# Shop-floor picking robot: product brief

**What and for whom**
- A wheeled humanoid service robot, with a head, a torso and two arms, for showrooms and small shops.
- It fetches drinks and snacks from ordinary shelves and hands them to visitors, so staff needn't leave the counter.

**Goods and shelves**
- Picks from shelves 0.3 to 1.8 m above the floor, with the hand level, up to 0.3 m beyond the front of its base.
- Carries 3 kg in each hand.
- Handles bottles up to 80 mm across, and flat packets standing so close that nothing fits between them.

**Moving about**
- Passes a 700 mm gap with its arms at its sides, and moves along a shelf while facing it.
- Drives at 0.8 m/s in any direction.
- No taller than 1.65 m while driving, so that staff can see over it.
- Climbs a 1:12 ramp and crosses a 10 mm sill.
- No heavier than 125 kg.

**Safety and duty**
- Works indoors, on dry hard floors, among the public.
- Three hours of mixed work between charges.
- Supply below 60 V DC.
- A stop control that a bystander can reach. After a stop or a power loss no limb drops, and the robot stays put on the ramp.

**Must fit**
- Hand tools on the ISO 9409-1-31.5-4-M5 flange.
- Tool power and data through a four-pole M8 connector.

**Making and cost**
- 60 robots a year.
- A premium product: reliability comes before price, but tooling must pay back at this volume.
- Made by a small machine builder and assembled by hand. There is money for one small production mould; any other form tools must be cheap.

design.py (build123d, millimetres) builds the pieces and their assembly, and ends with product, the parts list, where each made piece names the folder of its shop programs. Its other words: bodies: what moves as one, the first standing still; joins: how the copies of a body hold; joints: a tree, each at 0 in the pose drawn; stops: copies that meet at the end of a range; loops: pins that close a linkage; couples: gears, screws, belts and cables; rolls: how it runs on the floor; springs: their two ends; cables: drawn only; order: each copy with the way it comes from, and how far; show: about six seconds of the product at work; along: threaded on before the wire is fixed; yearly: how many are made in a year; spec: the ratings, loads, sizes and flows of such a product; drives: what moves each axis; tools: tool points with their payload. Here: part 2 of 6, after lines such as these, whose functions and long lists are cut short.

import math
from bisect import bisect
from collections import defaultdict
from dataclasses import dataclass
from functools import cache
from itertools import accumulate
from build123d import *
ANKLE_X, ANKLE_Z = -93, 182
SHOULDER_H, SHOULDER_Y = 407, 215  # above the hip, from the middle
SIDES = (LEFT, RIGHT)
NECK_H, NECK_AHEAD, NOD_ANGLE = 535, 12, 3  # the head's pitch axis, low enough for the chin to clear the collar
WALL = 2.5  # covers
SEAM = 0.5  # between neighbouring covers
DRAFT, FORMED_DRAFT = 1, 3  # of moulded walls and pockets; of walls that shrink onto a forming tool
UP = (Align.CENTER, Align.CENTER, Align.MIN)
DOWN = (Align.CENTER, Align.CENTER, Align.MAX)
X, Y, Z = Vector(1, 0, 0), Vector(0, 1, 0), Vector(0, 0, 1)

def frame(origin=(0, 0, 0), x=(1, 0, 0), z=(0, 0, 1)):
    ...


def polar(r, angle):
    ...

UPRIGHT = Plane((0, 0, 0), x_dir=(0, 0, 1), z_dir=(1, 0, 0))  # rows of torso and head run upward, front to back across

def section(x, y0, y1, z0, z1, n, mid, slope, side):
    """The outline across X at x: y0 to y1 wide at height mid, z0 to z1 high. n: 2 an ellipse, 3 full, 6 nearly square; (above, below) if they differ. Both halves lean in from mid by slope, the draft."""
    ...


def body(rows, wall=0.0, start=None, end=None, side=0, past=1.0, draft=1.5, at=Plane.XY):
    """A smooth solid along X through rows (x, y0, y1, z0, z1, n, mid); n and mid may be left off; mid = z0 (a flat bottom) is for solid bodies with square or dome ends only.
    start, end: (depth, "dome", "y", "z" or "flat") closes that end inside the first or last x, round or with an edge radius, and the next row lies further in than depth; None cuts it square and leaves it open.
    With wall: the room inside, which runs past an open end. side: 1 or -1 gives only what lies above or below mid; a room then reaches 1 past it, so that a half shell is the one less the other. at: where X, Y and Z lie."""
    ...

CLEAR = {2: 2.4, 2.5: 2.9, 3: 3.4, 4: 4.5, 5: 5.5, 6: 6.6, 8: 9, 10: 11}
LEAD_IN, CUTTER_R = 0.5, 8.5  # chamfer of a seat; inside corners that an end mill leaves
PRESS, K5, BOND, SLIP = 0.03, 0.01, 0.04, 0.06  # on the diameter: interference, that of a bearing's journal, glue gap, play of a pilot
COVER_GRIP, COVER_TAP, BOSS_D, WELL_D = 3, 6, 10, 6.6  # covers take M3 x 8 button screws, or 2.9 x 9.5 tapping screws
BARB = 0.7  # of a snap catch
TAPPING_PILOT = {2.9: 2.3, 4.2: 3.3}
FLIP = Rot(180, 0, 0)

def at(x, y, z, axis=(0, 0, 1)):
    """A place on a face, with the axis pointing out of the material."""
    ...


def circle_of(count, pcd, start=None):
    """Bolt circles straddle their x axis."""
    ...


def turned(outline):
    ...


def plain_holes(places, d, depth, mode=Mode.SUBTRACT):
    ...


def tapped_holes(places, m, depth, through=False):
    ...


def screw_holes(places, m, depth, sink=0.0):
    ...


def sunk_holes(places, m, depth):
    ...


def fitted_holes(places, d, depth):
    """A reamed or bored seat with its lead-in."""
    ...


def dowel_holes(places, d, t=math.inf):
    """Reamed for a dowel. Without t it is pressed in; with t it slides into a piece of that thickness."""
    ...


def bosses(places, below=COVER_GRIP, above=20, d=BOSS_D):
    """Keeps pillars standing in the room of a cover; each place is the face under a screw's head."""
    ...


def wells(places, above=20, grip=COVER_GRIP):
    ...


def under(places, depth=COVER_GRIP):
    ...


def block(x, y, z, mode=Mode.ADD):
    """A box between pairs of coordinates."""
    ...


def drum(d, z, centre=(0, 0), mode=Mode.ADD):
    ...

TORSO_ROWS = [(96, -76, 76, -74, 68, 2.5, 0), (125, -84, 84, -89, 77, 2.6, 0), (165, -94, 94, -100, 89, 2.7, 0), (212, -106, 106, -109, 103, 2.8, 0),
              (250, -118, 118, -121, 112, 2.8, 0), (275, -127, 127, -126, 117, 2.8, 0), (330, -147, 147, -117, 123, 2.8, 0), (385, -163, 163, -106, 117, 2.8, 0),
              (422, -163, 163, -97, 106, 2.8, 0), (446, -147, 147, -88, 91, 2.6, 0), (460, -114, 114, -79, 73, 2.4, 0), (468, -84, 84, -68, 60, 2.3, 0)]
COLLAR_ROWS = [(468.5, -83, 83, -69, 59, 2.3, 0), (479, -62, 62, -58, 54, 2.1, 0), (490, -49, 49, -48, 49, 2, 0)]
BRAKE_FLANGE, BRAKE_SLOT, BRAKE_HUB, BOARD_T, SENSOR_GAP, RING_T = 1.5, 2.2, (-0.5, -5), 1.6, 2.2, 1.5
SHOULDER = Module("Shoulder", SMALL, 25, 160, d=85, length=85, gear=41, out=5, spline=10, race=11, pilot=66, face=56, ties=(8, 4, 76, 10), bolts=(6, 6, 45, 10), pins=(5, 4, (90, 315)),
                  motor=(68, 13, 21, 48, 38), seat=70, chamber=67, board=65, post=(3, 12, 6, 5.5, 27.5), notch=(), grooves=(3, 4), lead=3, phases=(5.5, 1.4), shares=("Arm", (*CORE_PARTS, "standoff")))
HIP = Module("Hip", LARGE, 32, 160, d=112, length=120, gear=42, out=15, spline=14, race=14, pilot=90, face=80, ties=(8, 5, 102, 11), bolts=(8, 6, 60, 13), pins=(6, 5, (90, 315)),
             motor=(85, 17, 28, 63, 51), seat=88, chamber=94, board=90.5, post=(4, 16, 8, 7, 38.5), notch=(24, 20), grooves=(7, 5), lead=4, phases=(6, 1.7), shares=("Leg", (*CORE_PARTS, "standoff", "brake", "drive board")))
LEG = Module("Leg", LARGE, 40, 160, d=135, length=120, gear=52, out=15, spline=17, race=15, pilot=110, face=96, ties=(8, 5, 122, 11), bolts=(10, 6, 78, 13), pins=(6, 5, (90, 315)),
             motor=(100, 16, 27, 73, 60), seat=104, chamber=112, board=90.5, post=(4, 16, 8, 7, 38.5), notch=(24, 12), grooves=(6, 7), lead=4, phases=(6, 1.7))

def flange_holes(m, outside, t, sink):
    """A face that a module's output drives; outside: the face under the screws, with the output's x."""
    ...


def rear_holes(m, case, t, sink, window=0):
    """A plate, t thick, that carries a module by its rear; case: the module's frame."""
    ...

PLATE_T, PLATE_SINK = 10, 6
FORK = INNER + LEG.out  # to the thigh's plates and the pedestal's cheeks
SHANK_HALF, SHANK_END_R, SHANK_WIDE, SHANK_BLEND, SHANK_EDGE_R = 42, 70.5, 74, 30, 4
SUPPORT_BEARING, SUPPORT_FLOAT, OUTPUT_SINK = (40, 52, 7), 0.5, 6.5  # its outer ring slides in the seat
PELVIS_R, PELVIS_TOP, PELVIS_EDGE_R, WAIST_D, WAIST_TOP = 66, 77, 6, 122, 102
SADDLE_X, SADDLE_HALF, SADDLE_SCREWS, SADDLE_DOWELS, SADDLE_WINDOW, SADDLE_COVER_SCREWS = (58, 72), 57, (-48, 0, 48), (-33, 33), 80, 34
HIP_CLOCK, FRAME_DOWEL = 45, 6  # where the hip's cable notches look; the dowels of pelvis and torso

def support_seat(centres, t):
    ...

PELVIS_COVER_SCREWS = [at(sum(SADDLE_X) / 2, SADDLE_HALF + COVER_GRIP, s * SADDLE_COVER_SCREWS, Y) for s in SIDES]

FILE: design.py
@cache
def pelvis_skin(inset):
    with BuildPart() as skin:
        with BuildSketch() as outline:
            Circle(PELVIS_R - inset)
            Rectangle(PELVIS_TOP - inset, 2 * (PELVIS_R - inset), align=(Align.MIN, Align.CENTER))
            fillet(outline.vertices().group_by(Axis.X)[-1], 2 * PELVIS_EDGE_R - inset)
        extrude(amount=SHANK_WIDE - inset, both=True)
        fillet(skin.edges().filter_by(Plane.XY), PELVIS_EDGE_R - inset)
        plain_holes([at(WAIST_TOP + inset, 0, 0, X)], WAIST_D - 2 * inset, WAIST_TOP - PELVIS_R + inset, Mode.ADD)
    return skin.part


@cache
def make_pelvis_cover():
    with BuildPart() as room:
        add(pelvis_skin(WALL))
        bosses(PELVIS_COVER_SCREWS, above=30)
    with BuildPart() as cover:
        add(pelvis_skin(0))
        add(room.part, mode=Mode.SUBTRACT)
        split(bisect_by=Plane.ZX.offset(SEAM / 2))
        drum(HIP.face + 3, (-FORK, FORK), mode=Mode.SUBTRACT)
        wells(PELVIS_COVER_SCREWS, 30)
    return cover.part


# ---------------------------------------------------------------- base

BASE_R, BASE_TOP, BASE_EDGE_R, BASE_WALL, FORMED_R = 303, 253, 90, 3, 5
SKIRT_Z = (22, 88)
DOME_FOOT, SHOULDER_Z = SKIRT_Z[1] + SEAM, BASE_TOP - BASE_EDGE_R
SLOT_X, SLOT_HALF, SLOT_R, SLOT_LIP, RAMP_ANGLE, RAMP_STEP = (-167, 230), 85, 35, 12, 28, 12
HATCH_X, HATCH_Y, HATCH_R = 98, (122, 274), 20
HATCH_LEDGE, LEDGE_END = 5, (195, 225)  # its width, and the y between which it runs out
HATCH_CATCH = (168, 22, 32, 2.5)  # y, depth of its loop, width, thickness
POD_Z, POD_FACE, POD_BACK, POD_R = 100, 307, 280, (79, 89)  # the round covers of the wheels
ARCH_R = POD_R[1] + SEAM  # in the dome, over them
SONAR_ANGLE, SONAR_TILT, SONAR_D, SONAR_RING, SONAR_SEAT, SONAR_L, SONAR_SAG = 21, 4, 22, 36, 4, 18, 0.2
LIDAR_X, LIDAR_PAD_Z, LIDAR_PAD_R, LIDAR_RING_D, LIDAR_RING_T, LIDAR_DOME_D, LIDAR_EARS = -242, 246, 46, 82, 7, 44, 35
LIDAR_BODY = (60, 34)
STRAP_AT, STRAP_PITCH, STRAP_T = 123, 20, 5
STRAP_POST, COVER_POST, BATTERY_POST = (5, 75, 6, 8), (4, 15, 6, 7), (5, 35, 9, 8)  # standoffs: thread, length, stud, across flats
BATTERY_EARS, EAR, EAR_T = (40, 64), (24, 14), 5  # a pack's lugs lie on its outer side, under the hatch: their place and size
CHASSIS_R, CHASSIS_Z = 295, (26, 36)
PILLAR_R, PILLAR_ANGLE, FOOT_PAD, PEG, TAB_ANGLE, POD_ANGLE, TAB_GRIP = 286, 12, (30, 40), (6, 6), 21, 19, 4
CASTOR_AT, CASTOR_D, CASTOR_RIM, CASTOR_BALL = 270, 30, 38, 19  # sunk into the chassis between the wheels: they catch the base when it starts to tip
CASTOR_GAP, CASTOR_SINK = 18, 4  # off the floor, to clear a 10 mm sill with the front springs on their stops; how deep the rims are let into the chassis
COMPUTER_SPACER = (52, 12, 5)  # under each lug of the base computer, which reaches over the front castor
WHEEL_D, WHEEL_W, WHEEL_AT, WHEEL_WEB, ROLLERS, ROLLER_PIN = 152, 44, 261, 8, 8, 5
DRIVE_D, DRIVE_L, DRIVE_AT, DRIVE_PILOT, DRIVE_PCD, DRIVE_BOLTS, DRIVE_OUT = 76, 45, 218, 46, 64, 26, 3
BRACKET_T, BRACKET_PILLAR, BRACKET_CREST, BRIDGE_T = 16, 24, (28, 14), 6  # the crest's half widths at its foot and its top
GUIDE_Y, GUIDE_BUSH, GUIDE_TAP = 51, (16, 18, 15), (8, 18)  # each wheel's bracket slides on two upright guides
WHEEL_TRAVEL = (-2.5, 5)  # down and up from where the robot's weight holds it
COIL_WIRE, COIL_D, COIL_TURNS, COIL_FITTED, COIL_FREE = 3.5, 24, 4.5, 40, 43.2  # two springs a wheel, 79 N/mm together: 2 mm of twist in the floor shifts 4 kg
CHEEK_T, CHEEK_R, CHEEK_X, CHEEK_SCREWS = 20, 50, (-75, 135), (-55, 30, 115)  # from the ankle
BATTERY, BATTERY_Y, BATTERY_SOCKET, TRAY_T, TRAY_H, TRAY_SCREWS = (176, 112, 150), 189, 42, 1.5, 30, 60
WELL_FEET = (-150, 60)
POWER_BOARD, POWER_X, BOARD_INSET, BOARD_POST = (130, 100), 200, 5, (3, 8, 6, 5.5)
POWER_PLUGS = {"left battery": (-54, -30), "right battery": (-54, 30), "charger": (-54, 0), "contactors": (-12, 0), "trunk": (54, 0), "left wheels": (54, -28), "right wheels": (54, 28), "resistor": (24, 40),
               "trunk signals": (32, -24), "safety": (-8, -24), "converter": (-24, -41), "switch": (-44, -41), "release": (4, -41), "data": (24, -41), "brakes": (-8, 24)}
BASE_UNITS = {"Base computer": ([(-212, 0)], (104, 110, 50)), "Converter": ([(-8, 0)], (96, 70, 30)), "Brake resistor": ([(-108, 0)], (40, 90, 20)), "Safety relay": ([(-72, 0)], (23, 80, 64)),
              "Contactor": ([(104, -29), (104, 29)], (44, 32, 46))}  # places and size
SWITCH_Z, PANEL_L, PANEL_UNITS = 146, 30, {"Main switch": (0, 19), "Release button": (6.5, 19), "Charge socket": (13, 24)}  # in the rear cover: angle and diameter
DIAGONALS = (45, 135, 225, 315)
QUARTERS = {"Rear cover": (0,), "Side cover": (90, 270), "Front cover": (180,)}
WHEEL_FRAMES = [Rot(0, 0, a) * frame((0, 0, WHEEL_D / 2), (0, 0, -1), (1, 0, 0)) for a in DIAGONALS]  # z outward, x down
GUIDE_AT, STRAP_Z = DRIVE_AT + BRACKET_T - BRACKET_PILLAR / 2, BASE_TOP - BASE_WALL - COVER_POST[1] - STRAP_T
BRIDGE_Z = STRAP_Z - STRAP_POST[1] - BRIDGE_T
PILLAR_Z = (CHASSIS_Z[1] - WHEEL_TRAVEL[0], BRIDGE_Z - COIL_FITTED)


def rim_places(turn, angle):
    """On the chassis, on both sides of a cover's middle."""
    return [Pos(*polar(PILLAR_R, turn + s * angle), CHASSIS_Z[1]) for s in SIDES]


def castor_places():
    return [Pos(*polar(CASTOR_AT, a), CHASSIS_Z[0] + CASTOR_SINK) for a in range(0, 360, 90)]


def battery_posts(side):
    return [Pos(s * BATTERY_EARS[0], side * (BATTERY_Y + BATTERY_EARS[1]), CHASSIS_Z[1]) for s in SIDES]


def well_screws():
    return [Pos(x, 0, CHASSIS_Z[0]) * FLIP for x in WELL_FEET]


def guide_places(turn, z):
    return [Rot(0, 0, turn) * Pos(GUIDE_AT, s * GUIDE_Y, z) for s in SIDES]


def cheek_screws():
    return [Pos(ANKLE_X + x, s * (FORK + CHEEK_T / 2), CHASSIS_Z[0]) * FLIP for x in CHEEK_SCREWS for s in SIDES]


def tray_screws(side):
    return [Pos(s * TRAY_SCREWS, side * BATTERY_Y, CHASSIS_Z[1]) for s in SIDES]


def board_corners(size):
    return [Pos(i * (size[0] / 2 - BOARD_INSET), j * (size[1] / 2 - BOARD_INSET)) for i in SIDES for j in SIDES]


def unit_ears(name):
    return [Pos(0, s * (BASE_UNITS[name][1][1] / 2 + 6)) for s in SIDES]


def chassis_taps():
    top = Pos(0, 0, CHASSIS_Z[1])
    units = [top * Pos(*where) * p for name, (places, _) in BASE_UNITS.items() for where in places for p in unit_ears(name)]
    covers = [p for a in range(0, 360, 90) for p in rim_places(a, TAB_ANGLE) + rim_places(a + 45, POD_ANGLE)]
    return {5: [p for s in SIDES for p in battery_posts(s)], 4: [p for s in SIDES for p in tray_screws(s)] + units + covers,
            3: [top * Pos(POWER_X, 0) * p for p in board_corners(POWER_BOARD)]}


@cache
def make_chassis():
    t = CHASSIS_Z[1] - CHASSIS_Z[0]
    with BuildPart() as chassis:
        with BuildSketch(Plane.XY.offset(CHASSIS_Z[0])):
            Circle(CHASSIS_R)
            with PolarLocations(CHASSIS_R, 4, DIAGONALS[0]):
                RectangleRounded(2 * (CHASSIS_R - DRIVE_AT - BRACKET_T - 2), WHEEL_D + 2, 6, mode=Mode.SUBTRACT)
            with PolarLocations(DRIVE_AT - DRIVE_L / 2, 4, DIAGONALS[0]):  # a drive dips in here when its wheel drops
                RectangleRounded(DRIVE_L + 4, DRIVE_D / 2 - 8, 5, mode=Mode.SUBTRACT)
        extrude(amount=t)
        plain_holes([p * FLIP for p in castor_places()], CASTOR_D + 0.2, t)
        plain_holes([p * FLIP for p in under(castor_places(), CASTOR_SINK)], CASTOR_RIM + 0.4, CASTOR_SINK)
        sunk_holes(cheek_screws(), 10, t)
        screw_holes([p for a in DIAGONALS for p in guide_places(a, CHASSIS_Z[1])], GUIDE_TAP[0], t)
        screw_holes(well_screws(), 4, t)
        plain_holes([p for a in range(0, 360, 90) for p in rim_places(a, PILLAR_ANGLE)], PEG[0] + 0.5, t)
        for m, places in chassis_taps().items():
            tapped_holes(places, m, t, through=True)
    return chassis.part


@cache
def make_castor(ball):
    """Its rim bears on z = 0, the floor of its seat in the chassis's underside."""
    centre, top = CASTOR_GAP + CASTOR_BALL / 2 - CHASSIS_Z[0] - CASTOR_SINK, CHASSIS_Z[1] - CHASSIS_Z[0] - 0.2
    with BuildPart() as castor:
        if not ball:
            revolve(turned([(0, top), (CASTOR_D / 2, top, 1), (CASTOR_D / 2, 0), (CASTOR_RIM / 2, 0), (CASTOR_RIM / 2, centre - 4, 5), (0, centre - 4)]), Axis.Z)
        with Locations((0, 0, centre)):
            Sphere(CASTOR_BALL / 2, mode=Mode.ADD if ball else Mode.SUBTRACT)
    return castor.part


@cache
def make_wheel_bracket():
    """Its pillars hold the bushes and seat the springs. Its foot stops on the chassis, and its crest on the bridge."""
    (foot, seat), crest, (root, tip) = (WHEEL_D / 2 - z for z in PILLAR_Z), WHEEL_D / 2 - BRIDGE_Z + WHEEL_TRAVEL[1], BRACKET_CREST
    (inner, outer), top = (GUIDE_Y + s * BRACKET_PILLAR / 2 for s in SIDES), Pos(0, 0, BRACKET_T)
    edge = [(foot, outer), (seat, outer), (seat, root), (crest, tip)]
    with BuildPart() as bracket:
        with BuildSketch(top) as outline:
            Polygon(*edge, *[(x, -y) for x, y in edge[::-1]], align=None)
            fillet([v for v in outline.vertices() if abs(abs(v.Y) - root) < 0.01], CUTTER_R)
        extrude(amount=-BRACKET_PILLAR)
        block((crest, foot), (-inner, inner), (-BRACKET_PILLAR, 0), Mode.SUBTRACT)
        fitted_holes([FLIP], DRIVE_PILOT, BRACKET_T)
        screw_holes([top * p for p in circle_of(4, DRIVE_PCD)], 4, BRACKET_T, 8)
        fitted_holes([at(x, s * GUIDE_Y, GUIDE_AT - DRIVE_AT, out) for x, out in ((foot, X), (seat, -X)) for s in SIDES], GUIDE_BUSH[1], foot - seat)
    return bracket.part


GUIDE_D, GUIDE_L = GUIDE_BUSH[0] - 0.04, BRIDGE_Z - CHASSIS_Z[1]
WHEEL_GUIDE = [(0, 0), (GUIDE_D / 2, 0, LEAD_IN), (GUIDE_D / 2, GUIDE_L, LEAD_IN), (0, GUIDE_L)]


@cache
def make_wheel_guide():
    with BuildPart() as guide:
        revolve(turned(WHEEL_GUIDE), Axis.Z)
        tapped_holes([FLIP, Pos(0, 0, GUIDE_L)], *GUIDE_TAP)
    return guide.part


@cache
def make_wheel_spring():
    with BuildPart() as spring:
        drum(COIL_D, (0, COIL_FITTED))
        drum(COIL_D - 2 * COIL_WIRE, (0, COIL_FITTED), mode=Mode.SUBTRACT)
    return spring.part


@cache
def make_spring_bridge():
    """It ties a wheel's two guides, takes both springs, and carries the strap's post."""
    with BuildPart() as bridge:
        with BuildSketch():
            SlotCenterToCenter(2 * GUIDE_Y, COIL_D + 2, rotation=90)
        extrude(amount=BRIDGE_T)
        screw_holes([Pos(0, s * GUIDE_Y, BRIDGE_T) for s in SIDES], GUIDE_TAP[0], BRIDGE_T)
        tapped_holes([Pos(0, 0, BRIDGE_T)], STRAP_POST[0], BRIDGE_T, through=True)
    return bridge.part


HUB_L = WHEEL_AT - WHEEL_WEB / 2 - DRIVE_AT - DRIVE_OUT
WHEEL_HUB = [(6, 0, LEAD_IN), (19, 0, LEAD_IN), (19, HUB_L, LEAD_IN), (8 - SLIP / 2, HUB_L), (8 - SLIP / 2, HUB_L + 4, LEAD_IN), (6, HUB_L + 4)]


@cache
def make_wheel_hub():
    with BuildPart() as hub:
        revolve(turned(WHEEL_HUB), Axis.Z)
        screw_holes([Pos(0, 0, HUB_L) * p for p in circle_of(4, DRIVE_BOLTS)], 4, HUB_L)
    return hub.part


@cache
def make_actuator_case(d, length, pilot, face, pcd, m, bore=0):
    """A bought planetary actuator: its front is z = 0."""
    with BuildPart() as case:
        revolve(turned([(bore / 2, -length), (d / 2, -length, 2), (d / 2, 0, LEAD_IN), ((pilot - SLIP) / 2, 0), ((pilot - SLIP) / 2, 1.5, LEAD_IN), (face / 2 + 0.1, 1.5), (face / 2 + 0.1, -10), (bore / 2, -10)]), Axis.Z)
        plain_holes(circle_of(4, pcd), m, 2.5 * m)
    return case.part


@cache
def make_actuator_output(face, pcd, m, pilot, bore=0):
    with BuildPart() as output:
        revolve(turned([(bore / 2, -9.9), (face / 2, -9.9), (face / 2, DRIVE_OUT, LEAD_IN), ((pilot - SLIP) / 2, DRIVE_OUT), ((pilot - SLIP) / 2, DRIVE_OUT + 2, 0.3), (bore / 2, DRIVE_OUT + 2)]), Axis.Z)
        plain_holes([Pos(0, 0, DRIVE_OUT) * p for p in circle_of(4, pcd)], m, 2.5 * m)
    return output.part


WHEEL_CASE, WHEEL_OUTPUT = (DRIVE_D, DRIVE_L, DRIVE_PILOT, 38, DRIVE_PCD, 4), (38, DRIVE_BOLTS, 4, 12)
ROLLER_R, ROLLER_L = WHEEL_W / 4 - 0.5, 38
ROLLER_AT = WHEEL_D / 2 - ROLLER_R


@cache
def make_omni_wheel():
    rim, half = ROLLER_AT - ROLLER_R - 1, WHEEL_W / 2
    with BuildPart() as wheel:
        revolve(turned([(8, -WHEEL_WEB / 2), (rim - 12, -WHEEL_WEB / 2), (rim - 6, -half), (rim, -half), (rim, half), (rim - 6, half), (rim - 12, WHEEL_WEB / 2), (8, WHEEL_WEB / 2)]), Axis.Z)
        for row in SIDES:  # the lugs between the rollers
            with BuildSketch(Plane.XY.offset(row * half / 2)):
                with PolarLocations(rim + 8, ROLLERS, (row > 0) * 180 / ROLLERS):
                    Polygon((-10, -2), (-3, -3), (10, -8), (10, 8), (-3, 3), (-10, 2), align=None)
            extrude(amount=5, both=True)
        screw_holes([Pos(0, 0, WHEEL_WEB) * p for p in circle_of(4, DRIVE_BOLTS)], 4, 2 * WHEEL_WEB)
        add(make_omni_rollers(), mode=Mode.SUBTRACT)
    return wheel.part


@cache
def make_omni_rollers():
    end = math.sqrt((WHEEL_D / 2) ** 2 - (ROLLER_L / 2) ** 2) - ROLLER_AT
    with BuildPart() as roller:
        with BuildSketch():
            with BuildLine():
                ThreePointArc((end, -ROLLER_L / 2), (ROLLER_R, 0), (end, ROLLER_L / 2))
                Polyline((end, ROLLER_L / 2), (0, ROLLER_L / 2), (0, -ROLLER_L / 2), (end, -ROLLER_L / 2))
            make_face()
        revolve(axis=Axis.Y)
        Cylinder(ROLLER_PIN / 2, ROLLER_L + 8, rotation=(90, 0, 0))
    with BuildPart() as rollers:
        for row in SIDES:
            with Locations((0, 0, row * WHEEL_W / 4)), PolarLocations(ROLLER_AT, ROLLERS, (row < 0) * 180 / ROLLERS):
                add(roller.part)
    return rollers.part


def cheek(top):
    """In the ankle's frame: x up, y forward."""
    foot, (front, rear) = CHASSIS_Z[1] - ANKLE_Z, CHEEK_X
    with BuildSketch() as outline:
        Circle(CHEEK_R)
        Polygon((foot, -front), (foot, -rear), (foot + 32, -rear), polar(CHEEK_R, -50), polar(CHEEK_R, 78), (foot + 32, -front), align=None)
        with BuildSketch(mode=Mode.SUBTRACT) as window:
            Polygon((foot + 38, -front - 32), (foot + 38, 36 - rear), (-CHEEK_R - 6, -CHEEK_R), (-CHEEK_R - 6, CHEEK_R / 2 + 6), align=None)
            fillet(window.vertices(), 9)
    extrude(outline.sketch, CHEEK_T, dir=(0, 0, top))
    tapped_holes([at(foot, -x, top * CHEEK_T / 2, -X) for x in CHEEK_SCREWS], 10, 23)


@cache
def make_drive_cheek():
    with BuildPart() as plate:
        cheek(1)
        flange_holes(LEG, Pos(0, 0, CHEEK_T), CHEEK_T, OUTPUT_SINK)
    return plate.part


@cache
def make_bearing_cheek():
    with BuildPart() as plate:
        cheek(-1)
        support_seat([Pos()], CHEEK_T)
    return plate.part


TRAY = (BATTERY[0] + 1, BATTERY[1] + 1)  # inside
TRAY_BEND, TRAY_CORNER = 1.5, 8


@cache
def make_battery_tray():
    with BuildPart() as tray:
        for turn, (span, wide) in ((0, TRAY), (90, TRAY[::-1])):
            with BuildSketch(Plane.XZ.rotated((0, 0, turn))):
                with Locations((0, TRAY_H)):
                    RectangleRounded(span + 2 * TRAY_T, 2 * TRAY_H, TRAY_BEND + TRAY_T)
                    RectangleRounded(span, 2 * (TRAY_H - TRAY_T), TRAY_BEND, mode=Mode.SUBTRACT)
                    Rectangle(2 * span, 2 * TRAY_H, align=(Align.CENTER, Align.MIN), mode=Mode.SUBTRACT)
            extrude(amount=wide / 2 - TRAY_CORNER, both=True)
        screw_holes([Pos(s * TRAY_SCREWS, 0, TRAY_T) for s in SIDES], 4, TRAY_T)
    return tray.part


@cache
def make_battery():
    """With its lugs it passes straight up through the hatch."""
    (long, wide, high), ears = BATTERY, [Pos(s * BATTERY_EARS[0], BATTERY_EARS[1], BATTERY_POST[1] - TRAY_T + EAR_T) for s in SIDES]
    with BuildPart() as pack:
        Box(long, wide, high, align=UP)
        chamfer(pack.edges(), 3)
        plain_holes([Pos(s * TRAY_SCREWS, 0, 4) for s in SIDES], 14, 4)
        block((-45, 45), (-24, 24), (high - 22, high), Mode.SUBTRACT)
        block((-45, 45), (-7, 7), (high - 7, high))  # handle
        block((-9, 9), (-BATTERY_SOCKET - 5, 5 - BATTERY_SOCKET), (high, high + 8))
        with Locations(*[p * Pos(0, -1) for p in ears]):
            Box(*EAR, EAR_T, align=DOWN)
        screw_holes(ears, BATTERY_POST[0], EAR_T)
    return pack.part


@cache
def make_base_unit(name):
    long, wide, high = BASE_UNITS[name][1]
    with BuildPart() as unit:
        Box(long, wide, high, align=UP)
        Box(long / 2, wide + 24, 2, align=UP)
        with Locations((0, 0, high)), GridLocations(10, 0, long // 12, 1):
            Box(5, wide, high / 4, align=DOWN, mode=Mode.SUBTRACT)  # fins
        screw_holes([Pos(0, 0, 2) * p for p in unit_ears(name)], 4, 2)
    return unit.part


@cache
def make_computer_spacer():
    with BuildPart() as spacer:
        Box(*COMPUTER_SPACER, align=UP)
        screw_holes([Pos(0, 0, COMPUTER_SPACER[2])], 4, COMPUTER_SPACER[2])
    return spacer.part


@cache
def make_plain_board(size):
    with BuildPart() as board:
        with BuildSketch():
            Rectangle(*size)
            with Locations(*board_corners(size)):
                Circle(1.6, mode=Mode.SUBTRACT)
        extrude(amount=BOARD_T)
    return board.part


def ramp_height(x):
    return BASE_TOP - RAMP_STEP - (SLOT_X[1] - x) * math.tan(math.radians(RAMP_ANGLE))


@cache
def make_ankle_well():
    r, end, wide = ANKLE_X - SLOT_X[0], SLOT_HALF - 3, FORK - 1
    with BuildPart() as well:
        with BuildSketch(Plane.XZ):
            with BuildLine():
                Line((SLOT_X[0], BASE_TOP - SLOT_LIP - 2), (SLOT_X[0], ANKLE_Z))
                bowl = CenterArc((ANKLE_X, ANKLE_Z), r, 180, 110)
                Line(bowl @ 1, (end, ramp_height(end) - 1))
            trace(line_width=WALL)
        extrude(amount=wide, both=True)
        for x in WELL_FEET:
            with BuildSketch(Plane.XY.offset(CHASSIS_Z[1])), Locations((x, 0)):
                Circle(6)
                Rectangle(WALL, 60)
            extrude(until=Until.NEXT, dir=(0, 0, 1))
        plain_holes(under(well_screws(), CHASSIS_Z[1] - CHASSIS_Z[0]), TAPPING_PILOT[4.2], 14)
    return well.part


def wall_radius(z):
    return BASE_R - (z - DOME_FOOT) * math.tan(math.radians(FORMED_DRAFT))


@cache
def dome(inset):
    """The base's skin, or the same shape further in."""
    low, top = DOME_FOOT - 2 * inset, BASE_TOP - inset
    with BuildPart() as skin:
        with Locations((0, 0, low)):
            Cone(wall_radius(low) - inset, wall_radius(top) - inset, top - low, align=UP)
        fillet(skin.edges().sort_by(Axis.Z)[-1], BASE_EDGE_R - inset)
    return skin.part


@cache
def slot_room(grown):
    """The slot for the shank, with the ramp at its rear end."""
    with BuildPart() as slot:
        with BuildSketch(Plane.XY.offset(BASE_TOP + 1)), Locations((sum(SLOT_X) / 2, 0)):
            RectangleRounded(SLOT_X[1] - SLOT_X[0] + 2 * grown, 2 * (SLOT_HALF + grown), SLOT_R + grown)
        extrude(amount=-BASE_TOP / 2, taper=DRAFT)
        split(bisect_by=Plane((SLOT_X[1], 0, BASE_TOP - RAMP_STEP - 1.15 * grown), z_dir=(*polar(1, 90 + RAMP_ANGLE)[:1], 0, polar(1, 90 + RAMP_ANGLE)[1])))
        fillet(slot.faces().filter_by(lambda face: 0.5 < -face.normal_at().Z < 0.99).edges(), 1 + grown)
    return slot.part


def hatch_prism(grown, end=HATCH_Y[1]):
    with BuildPart() as prism:
        with BuildSketch(Plane.XY.offset(SHOULDER_Z)), Locations((0, (HATCH_Y[0] + end) / 2)):
            RectangleRounded(2 * (HATCH_X + grown), end - HATCH_Y[0] + 2 * grown, HATCH_R + grown)
        extrude(amount=BASE_EDGE_R + 1)
    return prism.part


def hatch_opening():
    """A ledge stays where the dome is flat."""
    x, near = HATCH_X - HATCH_LEDGE, HATCH_Y[0] + HATCH_LEDGE
    half = [(x, near), (x, LEDGE_END[0]), (HATCH_X, LEDGE_END[1]), (HATCH_X, HATCH_Y[1])]
    with BuildSketch() as opening:
        Polygon(*half, *[(-x, y) for x, y in reversed(half)], align=None)
        fillet(opening.vertices().group_by(Axis.Y)[-1], HATCH_R)
        fillet(opening.vertices().group_by(Axis.Y)[0], HATCH_R - HATCH_LEDGE)
    return opening.sketch


def on_dome(turn, r, z, tilt):
    out, up = polar(1, tilt)
    return Rot(0, 0, turn) * at(r, 0, z, (out, 0, up))


def sonar_places(turn):
    r, z = polar(BASE_EDGE_R - SONAR_SAG, SONAR_TILT)
    return [on_dome(turn + s * SONAR_ANGLE, wall_radius(SHOULDER_Z) - BASE_EDGE_R / polar(1, FORMED_DRAFT)[0] + r, SHOULDER_Z + z, SONAR_TILT) for s in SIDES]


def strap_screws(turn):
    """Each strap has one screw in a side cover and one in the front or rear cover."""
    along = turn % 180 == 0
    return [Pos(i * (STRAP_AT + (1 if along else -1) * STRAP_PITCH / 2), j * STRAP_AT, BASE_TOP) for i in SIDES for j in SIDES if round(polar(1, turn)[not along]) == (i if along else j)]


def lidar_screws():
    return [at(LIDAR_X, s * LIDAR_EARS, LIDAR_PAD_Z - BASE_WALL - 3, -Z) for s in SIDES]


def lidar_pod(inset):
    with BuildPart() as pod:
        with Locations((LIDAR_X, 0, LIDAR_PAD_Z - inset)):
            Cone(LIDAR_PAD_R + 6 - inset, LIDAR_PAD_R - inset, 60, align=DOWN)
        fillet(pod.edges().sort_by(Axis.Z)[-1], FORMED_R - inset)
    return pod.part


def lidar_dish(grown):
    """The scoop round the pod, where the dome stands higher."""
    r = LIDAR_PAD_R - 2 + grown / 3
    with BuildPart() as dish:
        with Locations((LIDAR_X, 0, LIDAR_PAD_Z - grown)):
            Cone(r, r + 20, 14, align=UP)
        fillet(dish.edges().sort_by(Axis.Z)[0], FORMED_R + grown)
    return dish.part


def panel_place(name):
    return on_dome(PANEL_UNITS[name][0], wall_radius(SWITCH_Z), SWITCH_Z, FORMED_DRAFT)


def sink(base, pocket, inset, r):
    """A pocket in the dome, with its rim rounded."""
    add(pocket, mode=Mode.SUBTRACT)
    fillet([edge for edge in base.edges(Select.NEW) if dome(inset).shell().distance_to(edge @ 0.5) < 0.01], r)


def base_cover_skin(name):
    """The dome with all that is sunk into it from above."""
    with BuildPart() as skin:
        add(dome(0))
        sink(skin, slot_room(0), 0, FORMED_R)
        if name == "Front cover":
            sink(skin, lidar_dish(0), 0, FORMED_R + BASE_WALL)
            add(lidar_pod(0))
        if name == "Side cover":
            sink(skin, hatch_prism(0, LEDGE_END[1] + HATCH_R) - dome(BASE_WALL), 0, BASE_WALL - 0.2)
    return skin.part


def base_cover_room(name):
    with BuildPart() as room:
        add(dome(BASE_WALL))
        sink(room, slot_room(BASE_WALL), BASE_WALL, FORMED_R - BASE_WALL)
        if name != "Rear cover":
            add(dome(BASE_WALL).split(Plane.XY.offset(BASE_TOP - SLOT_LIP), Keep.BOTTOM))
        if name == "Front cover":
            sink(room, lidar_dish(BASE_WALL), BASE_WALL, FORMED_R)
            add(lidar_pod(BASE_WALL))
        if name == "Side cover":
            add(hatch_prism(BASE_WALL, LEDGE_END[1] + HATCH_R) - dome(2 * BASE_WALL), mode=Mode.SUBTRACT)
    return room.part


def base_cover_holes(name):
    """Places on the skin, and diameters."""
    turn = QUARTERS[name][0]
    holes = [(p, CLEAR[4]) for p in strap_screws(turn)] + [(p, SONAR_D + 0.5) for p in sonar_places(turn)]
    if name == "Front cover":
        holes += [(Pos(LIDAR_X, s * LIDAR_EARS, LIDAR_PAD_Z), CLEAR[3]) for s in SIDES]
    if name == "Rear cover":
        holes += [(panel_place(unit), d + 0.5) for unit, (_, d) in PANEL_UNITS.items()]
    return holes


def base_cover(name):
    """A quarter of the dome, formed from sheet. Its two feet stand in the chassis, and two screws from above draw it down on the straps."""
    turn, reach = QUARTERS[name][0], 2 * BASE_R
    with BuildPart() as cover:
        add(base_cover_skin(name))
        add(base_cover_room(name), mode=Mode.SUBTRACT)
        with Locations(Rot(0, 0, turn - 45) * Pos(SEAM / 2, SEAM / 2)):
            Box(reach, reach, reach, align=Align.MIN, mode=Mode.INTERSECT)
        for s in SIDES:
            with BuildSketch(Plane.YZ.rotated((0, 0, turn + s * 45)).offset(POD_BACK - 25)), Locations((0, POD_Z)):
                Circle(ARCH_R)
                Rectangle(2 * ARCH_R, POD_Z, align=(Align.CENTER, Align.MAX))
            extrude(amount=60, mode=Mode.SUBTRACT)
        for place, d in base_cover_holes(name):
            plain_holes([place * Pos(0, 0, 1)], d, 10)
        if name == "Front cover":
            drum(LIDAR_DOME_D + 1, (LIDAR_PAD_Z, LIDAR_PAD_Z - 10), (LIDAR_X, 0), Mode.SUBTRACT)
        if name == "Side cover":
            extrude(hatch_opening(), BASE_TOP, mode=Mode.SUBTRACT)
        if name == "Rear cover":
            block((0, SLOT_HALF), (-reach, reach), (0, reach), Mode.SUBTRACT)
    return cover.part


@cache
def make_base_cover(name):
    """With its seams along x and y."""
    quarter = base_cover(name)
    with BuildPart() as cover, Locations(Rot(0, 0, 45 - QUARTERS[name][0])):
        add(quarter)
    return cover.part


@cache
def make_cover_foot():
    """Its pad is bonded to the inside of a cover."""
    (wide, high), low = FOOT_PAD, DOME_FOOT + 2
    with BuildPart() as foot:
        block((PILLAR_R + 10, BASE_R), (-wide / 2, wide / 2), (low, low + high))
        block((PILLAR_R, BASE_R), (-2, 2), (low, low + high))
        add(dome(BASE_WALL), mode=Mode.INTERSECT)
        drum(2 * PEG[0], (CHASSIS_Z[1], low + high), (PILLAR_R, 0))
        with Locations((PILLAR_R, 0, CHASSIS_Z[1])):
            Cone(PEG[0] / 2 - 1, PEG[0] / 2, PEG[1], align=DOWN)
    return foot.part


@cache
def make_hatch():
    """Two looped catches spring under the ledge, and it takes a tool to lift it."""
    (y, deep, wide, t), x, top, hook = HATCH_CATCH, HATCH_X - HATCH_LEDGE, BASE_TOP - 1, BASE_TOP - 2 * BASE_WALL - 0.1
    root, low = x - 4 * t, BASE_TOP - deep
    with BuildPart() as hatch:
        add(dome(0))
        add(dome(BASE_WALL), mode=Mode.SUBTRACT)
        add(hatch_prism(-SEAM), mode=Mode.INTERSECT)
        with BuildSketch(Plane.XZ.offset(-y)):
            Polygon((root, top), (root, low), (x - 2, low), (x + BARB, hook), (x + BARB - t, hook), (x - 2 - t + 0.3, low + t), (root + t, low + t), (root + t, top), align=None)
            mirror(about=Plane.YZ)
        extrude(amount=wide / 2, both=True)
    return hatch.part


def tab_holes(places):
    """For screws that go down into the chassis."""
    plain_holes([p * Pos(0, 0, POD_Z) for p in places], 8.4, POD_Z - TAB_GRIP)
    screw_holes(under(places, -TAB_GRIP), 4, TAB_GRIP)


def wheel_pod(inset):
    corner = [(POD_R[0] - inset / 3, POD_FACE - inset), (POD_R[1] - 2 - inset, POD_FACE - 6 - inset * 2 / 3), (POD_R[1] - inset, POD_FACE - 14)]
    return frame((0, 0, POD_Z), -Z, X) * Solid.revolve(turned([(0, POD_FACE - inset), *corner, (POD_R[1] - inset, POD_BACK - inset), (0, POD_BACK - inset)]), 360, Axis.Z)


@cache
def make_wheel_cover():
    with BuildPart() as cover:
        add(wheel_pod(0))
        drum(2 * (BASE_R - BASE_WALL), (0, SKIRT_Z[1]), mode=Mode.SUBTRACT)
        for s in SIDES:
            x, y = polar(PILLAR_R, s * POD_ANGLE)
            drum(14, (CHASSIS_Z[1], POD_Z + 8), (x, y))
            block((x, POD_BACK + 4), (s * (POD_R[1] - 2), y - s), (POD_Z - 8, POD_Z + 8))
        add(wheel_pod(WALL), mode=Mode.SUBTRACT)
        split(bisect_by=Plane.XY.offset(SKIRT_Z[0]))
        tab_holes(rim_places(0, POD_ANGLE))
    return cover.part


@cache
def make_skirt():
    with BuildPart() as skirt:
        with BuildSketch(Plane.XZ.rotated((0, 0, -45))), Locations((BASE_R, SKIRT_Z[0])):
            Rectangle(WALL, SKIRT_Z[1] - SKIRT_Z[0], align=(Align.MAX, Align.MIN))
        revolve(axis=Axis.Z, revolution_arc=90)
        plain_holes([Rot(0, 0, s * 45) * at(BASE_R + 10, 0, POD_Z, X) for s in SIDES], 2 * ARCH_R, 60)
        for s in SIDES:
            with Locations(Rot(0, 0, s * TAB_ANGLE)):
                block((PILLAR_R - 7, BASE_R - 1), (-7, 7), (CHASSIS_Z[1], CHASSIS_Z[1] + 16))
        tab_holes(rim_places(0, TAB_ANGLE))
    return skirt.part


@cache
def make_cover_strap():
    """It reaches from its post on a spring bridge to under the seam of two covers, and carries a short post for each."""
    screws, post = [(STRAP_AT + s * STRAP_PITCH / 2, STRAP_AT) for s in SIDES], polar(GUIDE_AT, 45)
    with BuildPart() as strap:
        with BuildSketch():
            Polygon(*screws, post, align=None)
            offset(amount=7)
        extrude(amount=STRAP_T)
        tapped_holes([Pos(*where, STRAP_T) for where in screws], 4, STRAP_T, through=True)
        screw_holes([Pos(*post, STRAP_T)], STRAP_POST[0], STRAP_T)
    return strap.part


@cache
def make_panel_unit(d, ring, length):
    """An ultrasonic sensor, a switch or a socket that snaps into a cover: its ring bears on z = 0."""
    with BuildPart() as unit:
        revolve(turned([(0, 1), (ring / 4, 1), (ring / 4 + 1, 2.5), (ring / 2, 2.5, 1.5), (ring / 2, 0), (d / 2, 0), (d / 2, -SONAR_SEAT), (d / 2 + 0.6, -SONAR_SEAT), (d / 2, -SONAR_SEAT - 3), (d / 2, -length), (0, -length)]), Axis.Z)
    return unit.part


def make_base_fitting(name):
    d = PANEL_UNITS[name][1]
    return make_panel_unit(d, d + 4, PANEL_L)


@cache
def make_lidar():
    r = LIDAR_DOME_D / 2
    with BuildPart() as lidar:
        drum(LIDAR_BODY[0], (-LIDAR_BODY[1], 0))
        block((-6, 6), (-LIDAR_EARS - 5, LIDAR_EARS + 5), (-3, 0))
        drum(2 * r, (0, 14))
        with Locations((0, 0, 14)):
            Sphere(r - 0.5, 0, 90, align=UP)
        screw_holes([Pos(0, s * LIDAR_EARS) for s in SIDES], 3, 3)
    return lidar.part


@cache
def make_lidar_ring():
    with BuildPart() as ring:
        revolve(turned([(LIDAR_DOME_D / 2 + 0.5, 0), (LIDAR_RING_D / 2, 0), (LIDAR_RING_D / 2, LIDAR_RING_T + 2, 1.5), (LIDAR_DOME_D / 2 + 0.5, LIDAR_RING_T + 2, 1)]), Axis.Z)
        plain_holes([Pos(0, s * LIDAR_EARS) * FLIP for s in SIDES], TAPPING_PILOT[2.9], LIDAR_RING_T + 0.7)
    return ring.part


# ---------------------------------------------------------------- torso: x back, y right, z up from the hip

WAIST_FACE = SADDLE_X[1] + HIP.length
FRAME_HALF, FRAME_Y, FRAME_T = 43, 52, 10
DECKS = {"floor": (WAIST_FACE + HIP.out, 12), "shelf": (352, 10), "top": (446, 10)}  # height and thickness
DECK_SCREWS, FLOOR_DOWELS, LUG_Z, LUG_X, LUG_T, LUG_HALF = (-34, 0, 34), (-23, 23), (236, 338), 7, 6, 12
COMPUTER, COMPUTER_SCREWS, BRANCH_BOARD, SIDE_WINDOW = (76, 100, 104), 46, (60, 76), (56, 290)  # the window's diameter and height
# Air comes in round the waist and the shoulders and by the side vents. Two fans in line blow it rearward through the computer's fins, and a duct leads it out through the back.
FAN, FAN_T, FAN_PITCH, FAN_TAP, FIN_SLOT, FIN_PITCH, FIN_SLOTS = 60, 15, 50, 12, 4, 5, 11
FAN_Z = DECKS["shelf"][0] - COMPUTER[2] + FAN / 2
DUCT_X, DUCT_PLAY, OUTLET_SLIT, OUTLET_PITCH, OUTLET_SLITS = 46, 1.2, (4.5, 28), (7, 31), (9, 2)
BRANCH_PLUGS = {"trunk": (-20, 0), "left": (0, -29), "right": (0, 29), "neck": (2, 0), "stop": (22, -13), "chest stop": (-20, -18), "computer": (22, 13)}
SHOULDER_HOLE = 90
RIM_SCREWS, RIM_GRIP = [(80, 145), (103, 231), (98, 456)], 3
SPEAKER_AT, SPEAKER_D, GRILLE_PITCH, GRILLE_D = (-54, 258), 36, 10, 6.5
VENT_X, VENT_Z, VENT_SLIT, VENT_PITCH, VENT_SLITS = -22, 302, (3, 22), 7, 5
STOP_PLACE, STOP_HOLE, STOP_HEAD = at(108, 0, 400, (1, 0, 0)), 16.2, 30
CHEST_STOP = at(-98, 0, 400, (-1, 0, 0))  # the second stop button, for those in front
CHEST_CAMERA, CHEST_CAMERA_X, CHEST_CAMERA_Z = (24, 64, 24), -123, 258
COLLAR_HOLE, COLLAR_POSTS, NECK_RIM = 60, (8, 44), (12, 5)
NECK_D, NECK_Z, NECK_BEAD, NECK_TOP = 86, 491, (3, 9), (556, 570, 588)  # its height at the throat, the sides and the nape
NECK_TIES = (35, 525, 9)  # the screws between its halves: y, height, diameter of their bosses
SERVO_D, SERVO_L, SERVO_PILOT, SERVO_FACE, SERVO_PCD, SERVO_BOLTS, SERVO_BORE = 42, 34, 28, 24, 35, 17, 7
NECK_CASE, NECK_OUTPUT = (SERVO_D, SERVO_L, SERVO_PILOT, SERVO_FACE, SERVO_PCD, 2.5, SERVO_BORE), (SERVO_FACE, SERVO_BOLTS, 2.5, 10, SERVO_BORE)
NECK_FOOT, NECK_POST_X, NECK_POST_Y, NECK_FLARE, NECK_SCREW_Z = (458, 464), (-NECK_AHEAD - SERVO_D / 2 - 0.5, 17), (-18, -12), (488, 498), (504, 515)


def deck(name):
    """A plate between the frame's sides, flat on z = 0."""
    t = DECKS[name][1]
    Box(2 * FRAME_HALF, 2 * FRAME_Y, t, align=UP)
    tapped_holes([at(x, s * FRAME_Y, t / 2, s * Y) for x in deck_screws(name) for s in SIDES], 4, 10)
    return Pos(0, 0, t)


def deck_screws(name):
    return DECK_SCREWS if name == "floor" else DECK_SCREWS[::2]


@cache
def make_torso_floor():
    with BuildPart() as floor:
        top = deck("floor")
        flange_holes(HIP, top, top.position.Z, OUTPUT_SINK)
        dowel_holes([at(x, s * FRAME_Y, top.position.Z / 2, s * Y) for x in FLOOR_DOWELS for s in SIDES], FRAME_DOWEL)
    return floor.part


@cache
def make_torso_shelf():
    with BuildPart() as shelf:
        top = deck("shelf")
        screw_holes([top * Pos(0, s * COMPUTER_SCREWS) for s in SIDES], 4, FRAME_T, 4.2)
        tapped_holes([top * p for p in board_corners(BRANCH_BOARD)], 3, FRAME_T, through=True)
    return shelf.part

def collar_posts(side):
    return [Pos(side * COLLAR_POSTS[0], s * COLLAR_POSTS[1]) * FLIP for s in SIDES]


@cache
def make_torso_top():
    with BuildPart() as plate:
        top = deck("top")
        fitted_holes([FLIP], SERVO_PILOT, FRAME_T)
        screw_holes([top * p for p in circle_of(4, SERVO_PCD)], 2.5, FRAME_T, 5)
        screw_holes(collar_posts(-1) + collar_posts(1), 3, FRAME_T, FRAME_T - RIM_GRIP)
    return plate.part


SIDE_SCREWS = [Pos(x, z + t / 2) for name, (z, t) in DECKS.items() for x in deck_screws(name)]
SIDE_DOWELS = [Pos(x, DECKS["floor"][0] + DECKS["floor"][1] / 2) for x in FLOOR_DOWELS]
PITCH_CASE = Pos(0, SHOULDER_H, FRAME_T + SHOULDER.length)
LUG_SCREWS = [Pos(x, z) for z in LUG_Z for x in (-LUG_X, LUG_X)]


@cache
def make_torso_side():
    """Flat on z = 0, which looks inward; y is the height."""
    low, high, top = DECKS["floor"][0], sum(DECKS["top"]), Pos(0, 0, FRAME_T)
    with BuildPart() as side:
        with BuildSketch():
            with Locations((0, (low + high) / 2)):
                RectangleRounded(2 * FRAME_HALF, high - low, 4)
            with Locations((0, SIDE_WINDOW[1])):
                Circle(SIDE_WINDOW[0] / 2, mode=Mode.SUBTRACT)
        extrude(amount=FRAME_T)
        screw_holes([top * p for p in SIDE_SCREWS], 4, FRAME_T, PLATE_SINK)
        dowel_holes([p * FLIP for p in SIDE_DOWELS], FRAME_DOWEL, FRAME_T)
        rear_holes(SHOULDER, PITCH_CASE, FRAME_T, PLATE_SINK, SHOULDER.board + 1)
        tapped_holes([top * p for p in LUG_SCREWS], 4, FRAME_T, through=True)
    return side.part


@cache
def make_fan():
    with BuildPart() as fan:
        with BuildSketch():
            RectangleRounded(FAN, FAN, 4)
            Circle(FAN / 2 - 2, mode=Mode.SUBTRACT)
            Circle(FAN / 5)
            with GridLocations(FAN_PITCH, FAN_PITCH, 2, 2):
                Circle(CLEAR[4] / 2, mode=Mode.SUBTRACT)
        extrude(amount=FAN_T)
        with Locations((0, 0, FAN_T / 2)), PolarLocations(FAN / 3, 7):
            Box(FAN / 3.4, 10, 1, rotation=(50, 0, 0))
    return fan.part


def fan_taps(end):
    return [at(end * COMPUTER[0] / 2, s * FAN_PITCH / 2, FAN_Z - DECKS["shelf"][0] + s * FAN_PITCH / 2, end * X) for s in SIDES]


@cache
def make_torso_computer():
    """Its boards lie in the upper part. The heat sink under them is a tunnel of fins, as large as the fans."""
    long, wide, high = COMPUTER
    with BuildPart() as computer:
        Box(long, wide, high - FAN, align=DOWN)
        with BuildSketch(Plane.YZ), Locations((0, FAN / 2 - high)):
            Rectangle(FAN, FAN)
            with GridLocations(FIN_PITCH, 0, FIN_SLOTS, 1):
                Rectangle(FIN_SLOT, FAN - 4, mode=Mode.SUBTRACT)
            with GridLocations(FAN_PITCH, FAN_PITCH, 2, 2):
                Rectangle(FAN - FAN_PITCH, FAN - FAN_PITCH)
        extrude(amount=long / 2, both=True)
        plain_holes([Pos(0, s * COMPUTER_SCREWS) for s in SIDES], 4, 8)
        plain_holes(fan_taps(-1) + fan_taps(1), 4, FAN_TAP)
    return computer.part


def rim_screws():
    return [at(RIM_GRIP, s * y, z, X) for y, z in RIM_SCREWS for s in SIDES]


def speaker_places():
    """On the inside of the grilles, looking out."""
    return [at(SPEAKER_AT[0], s * 98, SPEAKER_AT[1], s * Y) for s in SIDES]


def chest_camera_screws():
    return [at(CHEST_CAMERA_X + CHEST_CAMERA[0], s * (CHEST_CAMERA[1] / 2 + 6), CHEST_CAMERA_Z, X) for s in SIDES]


def torso_openings():
    plain_holes([at(0, s * SHOULDER_Y, SHOULDER_H, s * Y) for s in SIDES], SHOULDER_HOLE, SHOULDER_Y - 130)
    top, left, right, front, rear, *form = TORSO_ROWS[-1]
    wide, t = NECK_RIM
    extrude(Face(UPRIGHT * section(top - 2 * t, left + wide, right - wide, front + wide, rear - wide, *form, 0, 0)), 3 * t, dir=Z, mode=Mode.SUBTRACT)


def torso_room(side):
    add(body(TORSO_ROWS, WALL, side=side, past=0.2, draft=0, at=UPRIGHT))
    split(bisect_by=Plane.XY.offset(TORSO_ROWS[-1][0] - NECK_RIM[1]), keep=Keep.BOTTOM)


@cache
def make_chest():
    with BuildPart() as room:
        torso_room(-1)
        bosses(under(rim_screws(), RIM_GRIP), 60, 2)
        bosses(under(chest_camera_screws(), 3), 40, 0, 8)
        bosses(speaker_places(), 4, 40, SPEAKER_D + 4)
        bosses([CHEST_STOP], 4, 20, STOP_HEAD + 2 + 2 * WALL)
        for z, s in [(z, s) for z in LUG_Z for s in SIDES]:
            block((-BASE_R, 2), (s * (FRAME_Y + FRAME_T), s * (FRAME_Y + FRAME_T + LUG_T)), (z - LUG_HALF, z + LUG_HALF), Mode.SUBTRACT)
    with BuildPart() as chest:
        add(body(TORSO_ROWS, side=-1, draft=0, at=UPRIGHT))
        add(room.part, mode=Mode.SUBTRACT)
        for z, s in [(z, s) for z in LUG_Z for s in SIDES]:  # lugs that reach back to the frame's screws
            block((-10, LUG_X + 5), (s * (FRAME_Y + FRAME_T), s * (FRAME_Y + FRAME_T + LUG_T)), (z - LUG_HALF, z + LUG_HALF))
            screw_holes([at(LUG_X, s * (FRAME_Y + FRAME_T + LUG_T), z, s * Y)], 4, LUG_T)
        torso_openings()
        plain_holes(under(rim_screws(), RIM_GRIP) + under(chest_camera_screws(), 3), TAPPING_PILOT[2.9], 8)
        plain_holes(speaker_places(), SPEAKER_D + 0.4, 5)
        plain_holes([CHEST_STOP * Pos(0, 0, 20)], STOP_HEAD + 2, 20)
        plain_holes([CHEST_STOP], STOP_HOLE, 10)
        plain_holes([p * Pos(0, 0, 40) * q for p in speaker_places() for q in [Pos(), *circle_of(6, 2 * GRILLE_PITCH)]], GRILLE_D, 41)
        with BuildSketch(Plane.XZ), Locations((VENT_X, VENT_Z)), GridLocations(VENT_PITCH, 0, VENT_SLITS, 1):
            Rectangle(*VENT_SLIT)
        extrude(amount=SHOULDER_Y, both=True, mode=Mode.SUBTRACT)
        with BuildSketch(Plane.YZ.offset(CHEST_CAMERA_X + 12)), Locations((0, CHEST_CAMERA_Z)):
            RectangleRounded(CHEST_CAMERA[1] + 1, CHEST_CAMERA[2] + 1, 6.5)
        extrude(amount=-30, mode=Mode.SUBTRACT)
    return chest.part


@cache
def make_back():
    with BuildPart() as room:
        torso_room(1)
        bosses(rim_screws(), RIM_GRIP + 2, 130)
        bosses([STOP_PLACE], 4, 20, STOP_HEAD + 2 + 2 * WALL)
        with BuildSketch(Plane.YZ.offset(DUCT_X)), Locations((0, FAN_Z)):  # the duct slides over the rear fan
            Rectangle(FAN + DUCT_PLAY + 2 * WALL, FAN + DUCT_PLAY + 2 * WALL)
            Rectangle(FAN + DUCT_PLAY, FAN + DUCT_PLAY, mode=Mode.SUBTRACT)
        extrude(amount=BASE_R, mode=Mode.SUBTRACT)
    with BuildPart() as back:
        add(body(TORSO_ROWS, side=1, draft=0, at=UPRIGHT))
        add(room.part, mode=Mode.SUBTRACT)
        torso_openings()
        wells(rim_screws(), 130)
        plain_holes([STOP_PLACE * Pos(0, 0, 20)], STOP_HEAD + 2, 20)  # the head travels into it
        plain_holes([STOP_PLACE], STOP_HOLE, 10)
        with BuildSketch(Plane.YZ.offset(DUCT_X)), Locations((0, FAN_Z)):  # its lead-in
            Rectangle(FAN + DUCT_PLAY + 2, FAN + DUCT_PLAY + 2)
        extrude(amount=2, taper=45, mode=Mode.SUBTRACT)
        with BuildSketch(Plane.YZ.offset(DUCT_X)), Locations((0, FAN_Z)), GridLocations(*OUTLET_PITCH, *OUTLET_SLITS):
            Rectangle(*OUTLET_SLIT)
        extrude(amount=BASE_R, mode=Mode.SUBTRACT)
    return back.part


@cache
def make_speaker():
    with BuildPart() as speaker:
        revolve(turned([(0, -2), (6, -2), (SPEAKER_D / 2 - 3, 0), (SPEAKER_D / 2, 0), (SPEAKER_D / 2, -3), (10, -7), (10, -12), (0, -12)]), Axis.Z)
    return speaker.part


@cache
def make_stop_button():
    with BuildPart() as button:
        revolve(turned([(0, 21), (STOP_HEAD / 2 - 4, 20.5), (STOP_HEAD / 2, 17), (STOP_HEAD / 2, 10), (8, 8), (8, 4), (11, 4), (11, 0), (8, 0), (8, -30), (0, -30)]), Axis.Z)
    return button.part


@cache
def make_stop_nut():
    with BuildPart() as nut:
        with BuildSketch():
            RegularPolygon(10, 6, major_radius=False)
            Circle(8, mode=Mode.SUBTRACT)
        extrude(amount=-4)
    return nut.part


@cache
def make_camera(size, ears=0.0, screws=0.0):
    """It looks along -x; its back is x = 0."""
    deep, wide, high = size
    with BuildPart() as camera:
        with BuildSketch(Plane.YZ):
            RectangleRounded(wide, high, 6)
        extrude(amount=-deep)
        plain_holes([at(-deep, s * wide / 4, 0, -X) for s in SIDES], high / 3, 1)
        if ears:
            block((-3, 0), (-wide / 2 - 10, wide / 2 + 10), (-5, 5))
            screw_holes([at(0, s * ears, 0, X) for s in SIDES], 3, 3)
        else:
            plain_holes([at(0, s * screws, 0, X) for s in SIDES], 3, 7)
    return camera.part


@cache
def make_collar(side):
    feet = [Pos(0, 0, sum(DECKS["top"])) * p for p in collar_posts(side)]
    with BuildPart() as room:
        add(body(COLLAR_ROWS, WALL, past=0.2, draft=0, at=UPRIGHT))
        split(bisect_by=Plane.XY.offset(COLLAR_ROWS[-1][0] - WALL), keep=Keep.BOTTOM)
    with BuildPart() as collar:
        add(body(COLLAR_ROWS, draft=0, at=UPRIGHT))
        add(room.part, mode=Mode.SUBTRACT)
        plain_holes(feet, 8, COLLAR_ROWS[-1][0] - 1.5 - sum(DECKS["top"]), Mode.ADD)
        plain_holes(feet, TAPPING_PILOT[2.9], 8)
        drum(COLLAR_HOLE, (NECK_Z - 10, NECK_Z), mode=Mode.SUBTRACT)
        split(bisect_by=Plane((side * SEAM / 2, 0, 0), z_dir=side * X))
    return collar.part


NECK_FACE = DECKS["top"][0] + DRIVE_OUT
NOD_CASE = frame((-NECK_AHEAD, NECK_POST_Y[1], NECK_H), (1, 0, 0), (0, -1, 0))


def neck_screws(side):
    return [at(NECK_POST_X[side > 0] + side * COVER_GRIP, sum(NECK_POST_Y) / 2, z, side * X) for z in NECK_SCREW_Z]


def neck_ties():
    return [at(RIM_GRIP, s * NECK_TIES[0], NECK_TIES[1], X) for s in SIDES]


@cache
def make_neck_bracket():
    (front, half), (x, z) = NECK_POST_X, polar(SERVO_D / 2 + 0.5, 40)
    with BuildPart() as bracket:
        drum(SERVO_FACE + 2, (NECK_FACE, NECK_FOOT[0]))
        block((-half, half), (NECK_POST_Y[0], SERVO_FACE / 2 + 2), NECK_FOOT)
        with BuildSketch(Plane.XZ.offset(-NECK_POST_Y[1])) as post:
            with Locations((-NECK_AHEAD, NECK_H)):
                Circle(SERVO_D / 2 + 0.5)
            Polygon((-half, NECK_FOOT[0]), (half, NECK_FOOT[0]), (half, NECK_H - 6), (x - NECK_AHEAD, z + NECK_H), (front, NECK_H), (front, NECK_FLARE[1]), (-half, NECK_FLARE[0]), align=None)
            fillet(post.vertices().sort_by_distance((-half, NECK_FLARE[0]))[0], CUTTER_R)
        extrude(amount=NECK_POST_Y[1] - NECK_POST_Y[0])
        fitted_holes([Pos(0, 0, NECK_FACE) * FLIP], NECK_OUTPUT[3], NECK_FOOT[1] - NECK_FACE)
        screw_holes([Pos(0, 0, NECK_FOOT[1]) * p for p in circle_of(4, SERVO_BOLTS)], 2.5, NECK_FOOT[1] - NECK_FACE)
        fitted_holes([NOD_CASE * FLIP], SERVO_PILOT, 6)
        screw_holes([NOD_CASE * Pos(0, 0, 6) * p for p in circle_of(4, SERVO_PCD)], 2.5, 6, 2.7)
        tapped_holes(under(neck_screws(1) + neck_screws(-1)), 3, COVER_TAP)
    return bracket.part


@cache
def make_neck_sleeve(side):
    r, (out, high) = NECK_D / 2, NECK_BEAD
    with BuildPart() as room:
        drum(NECK_D - 2 * WALL, (NECK_Z, NECK_TOP[2] + 10))
        bosses(neck_screws(side), above=30)
        bosses(neck_ties(), r, r, NECK_TIES[2])
    with BuildPart() as sleeve:
        with BuildSketch(Plane.XZ):
            with BuildLine():
                Polyline((r, NECK_Z + high), (r, NECK_TOP[2] + 5), (0, NECK_TOP[2] + 5), (0, NECK_Z), (r + out, NECK_Z))
                RadiusArc((r + out, NECK_Z), (r, NECK_Z + high), -high)
            make_face()
        revolve(axis=Axis.Z)
        add(room.part, mode=Mode.SUBTRACT)
        with BuildSketch(Plane.XZ):
            Polygon((-r - 5, NECK_TOP[0]), (0, NECK_TOP[1]), (r + 5, NECK_TOP[2]), (r + 5, NECK_TOP[2] + 10), (-r - 5, NECK_TOP[2] + 10), align=None)
        extrude(amount=NECK_D, both=True, mode=Mode.SUBTRACT)
        split(bisect_by=Plane((side * SEAM / 2, 0, 0), z_dir=side * X))
        wells(neck_screws(side), 30)
        if side > 0:
            wells(neck_ties(), r)
        else:
            plain_holes(under(neck_ties(), RIM_GRIP), TAPPING_PILOT[2.9], 8)
    return sleeve.part


# ---------------------------------------------------------------- head: x back, y right, z up from its pitch axis

JAW_CHIN, JAW_ANGLE = (-73, -5), 22
FACE_SEAM = [(-60, -15), (-57, 33), (-53, 75), (-48, 109), (-38, 139), (-19, 161), (15, 178), (53, 188), (83, 192)]
EYE_Z, EYE_FLOOR, EYE_HALF, EYE_SLOPE, VISOR, EYE_WINDOW = 112, -79, 11, 14, (80, 20, 2), (66, 14)
EAR_AT, EAR_R = (0, 107), 25
HEAD_CAMERA, HEAD_CAMERA_SCREWS, HEAD_PLATE_X, HEAD_PLATE, HEAD_ARM_Y = (24, 76, 24), 12, (-49, -43), (40, 79, 125), (-25, -19)
HEAD_ARM_BACK, HEAD_ARM_THROAT = [(28, 24), (28, 48)], [(-26, HEAD_PLATE[1]), (11, 34)]  # the arm reaches round the neck's rim when the head nods
SKULL_SCREWS, FACE_SCREWS = (33, 86), (36, 143, -36)
NOD_RANGE = (-20, 45)  # down is positive; the chin then lies 2 above the collar
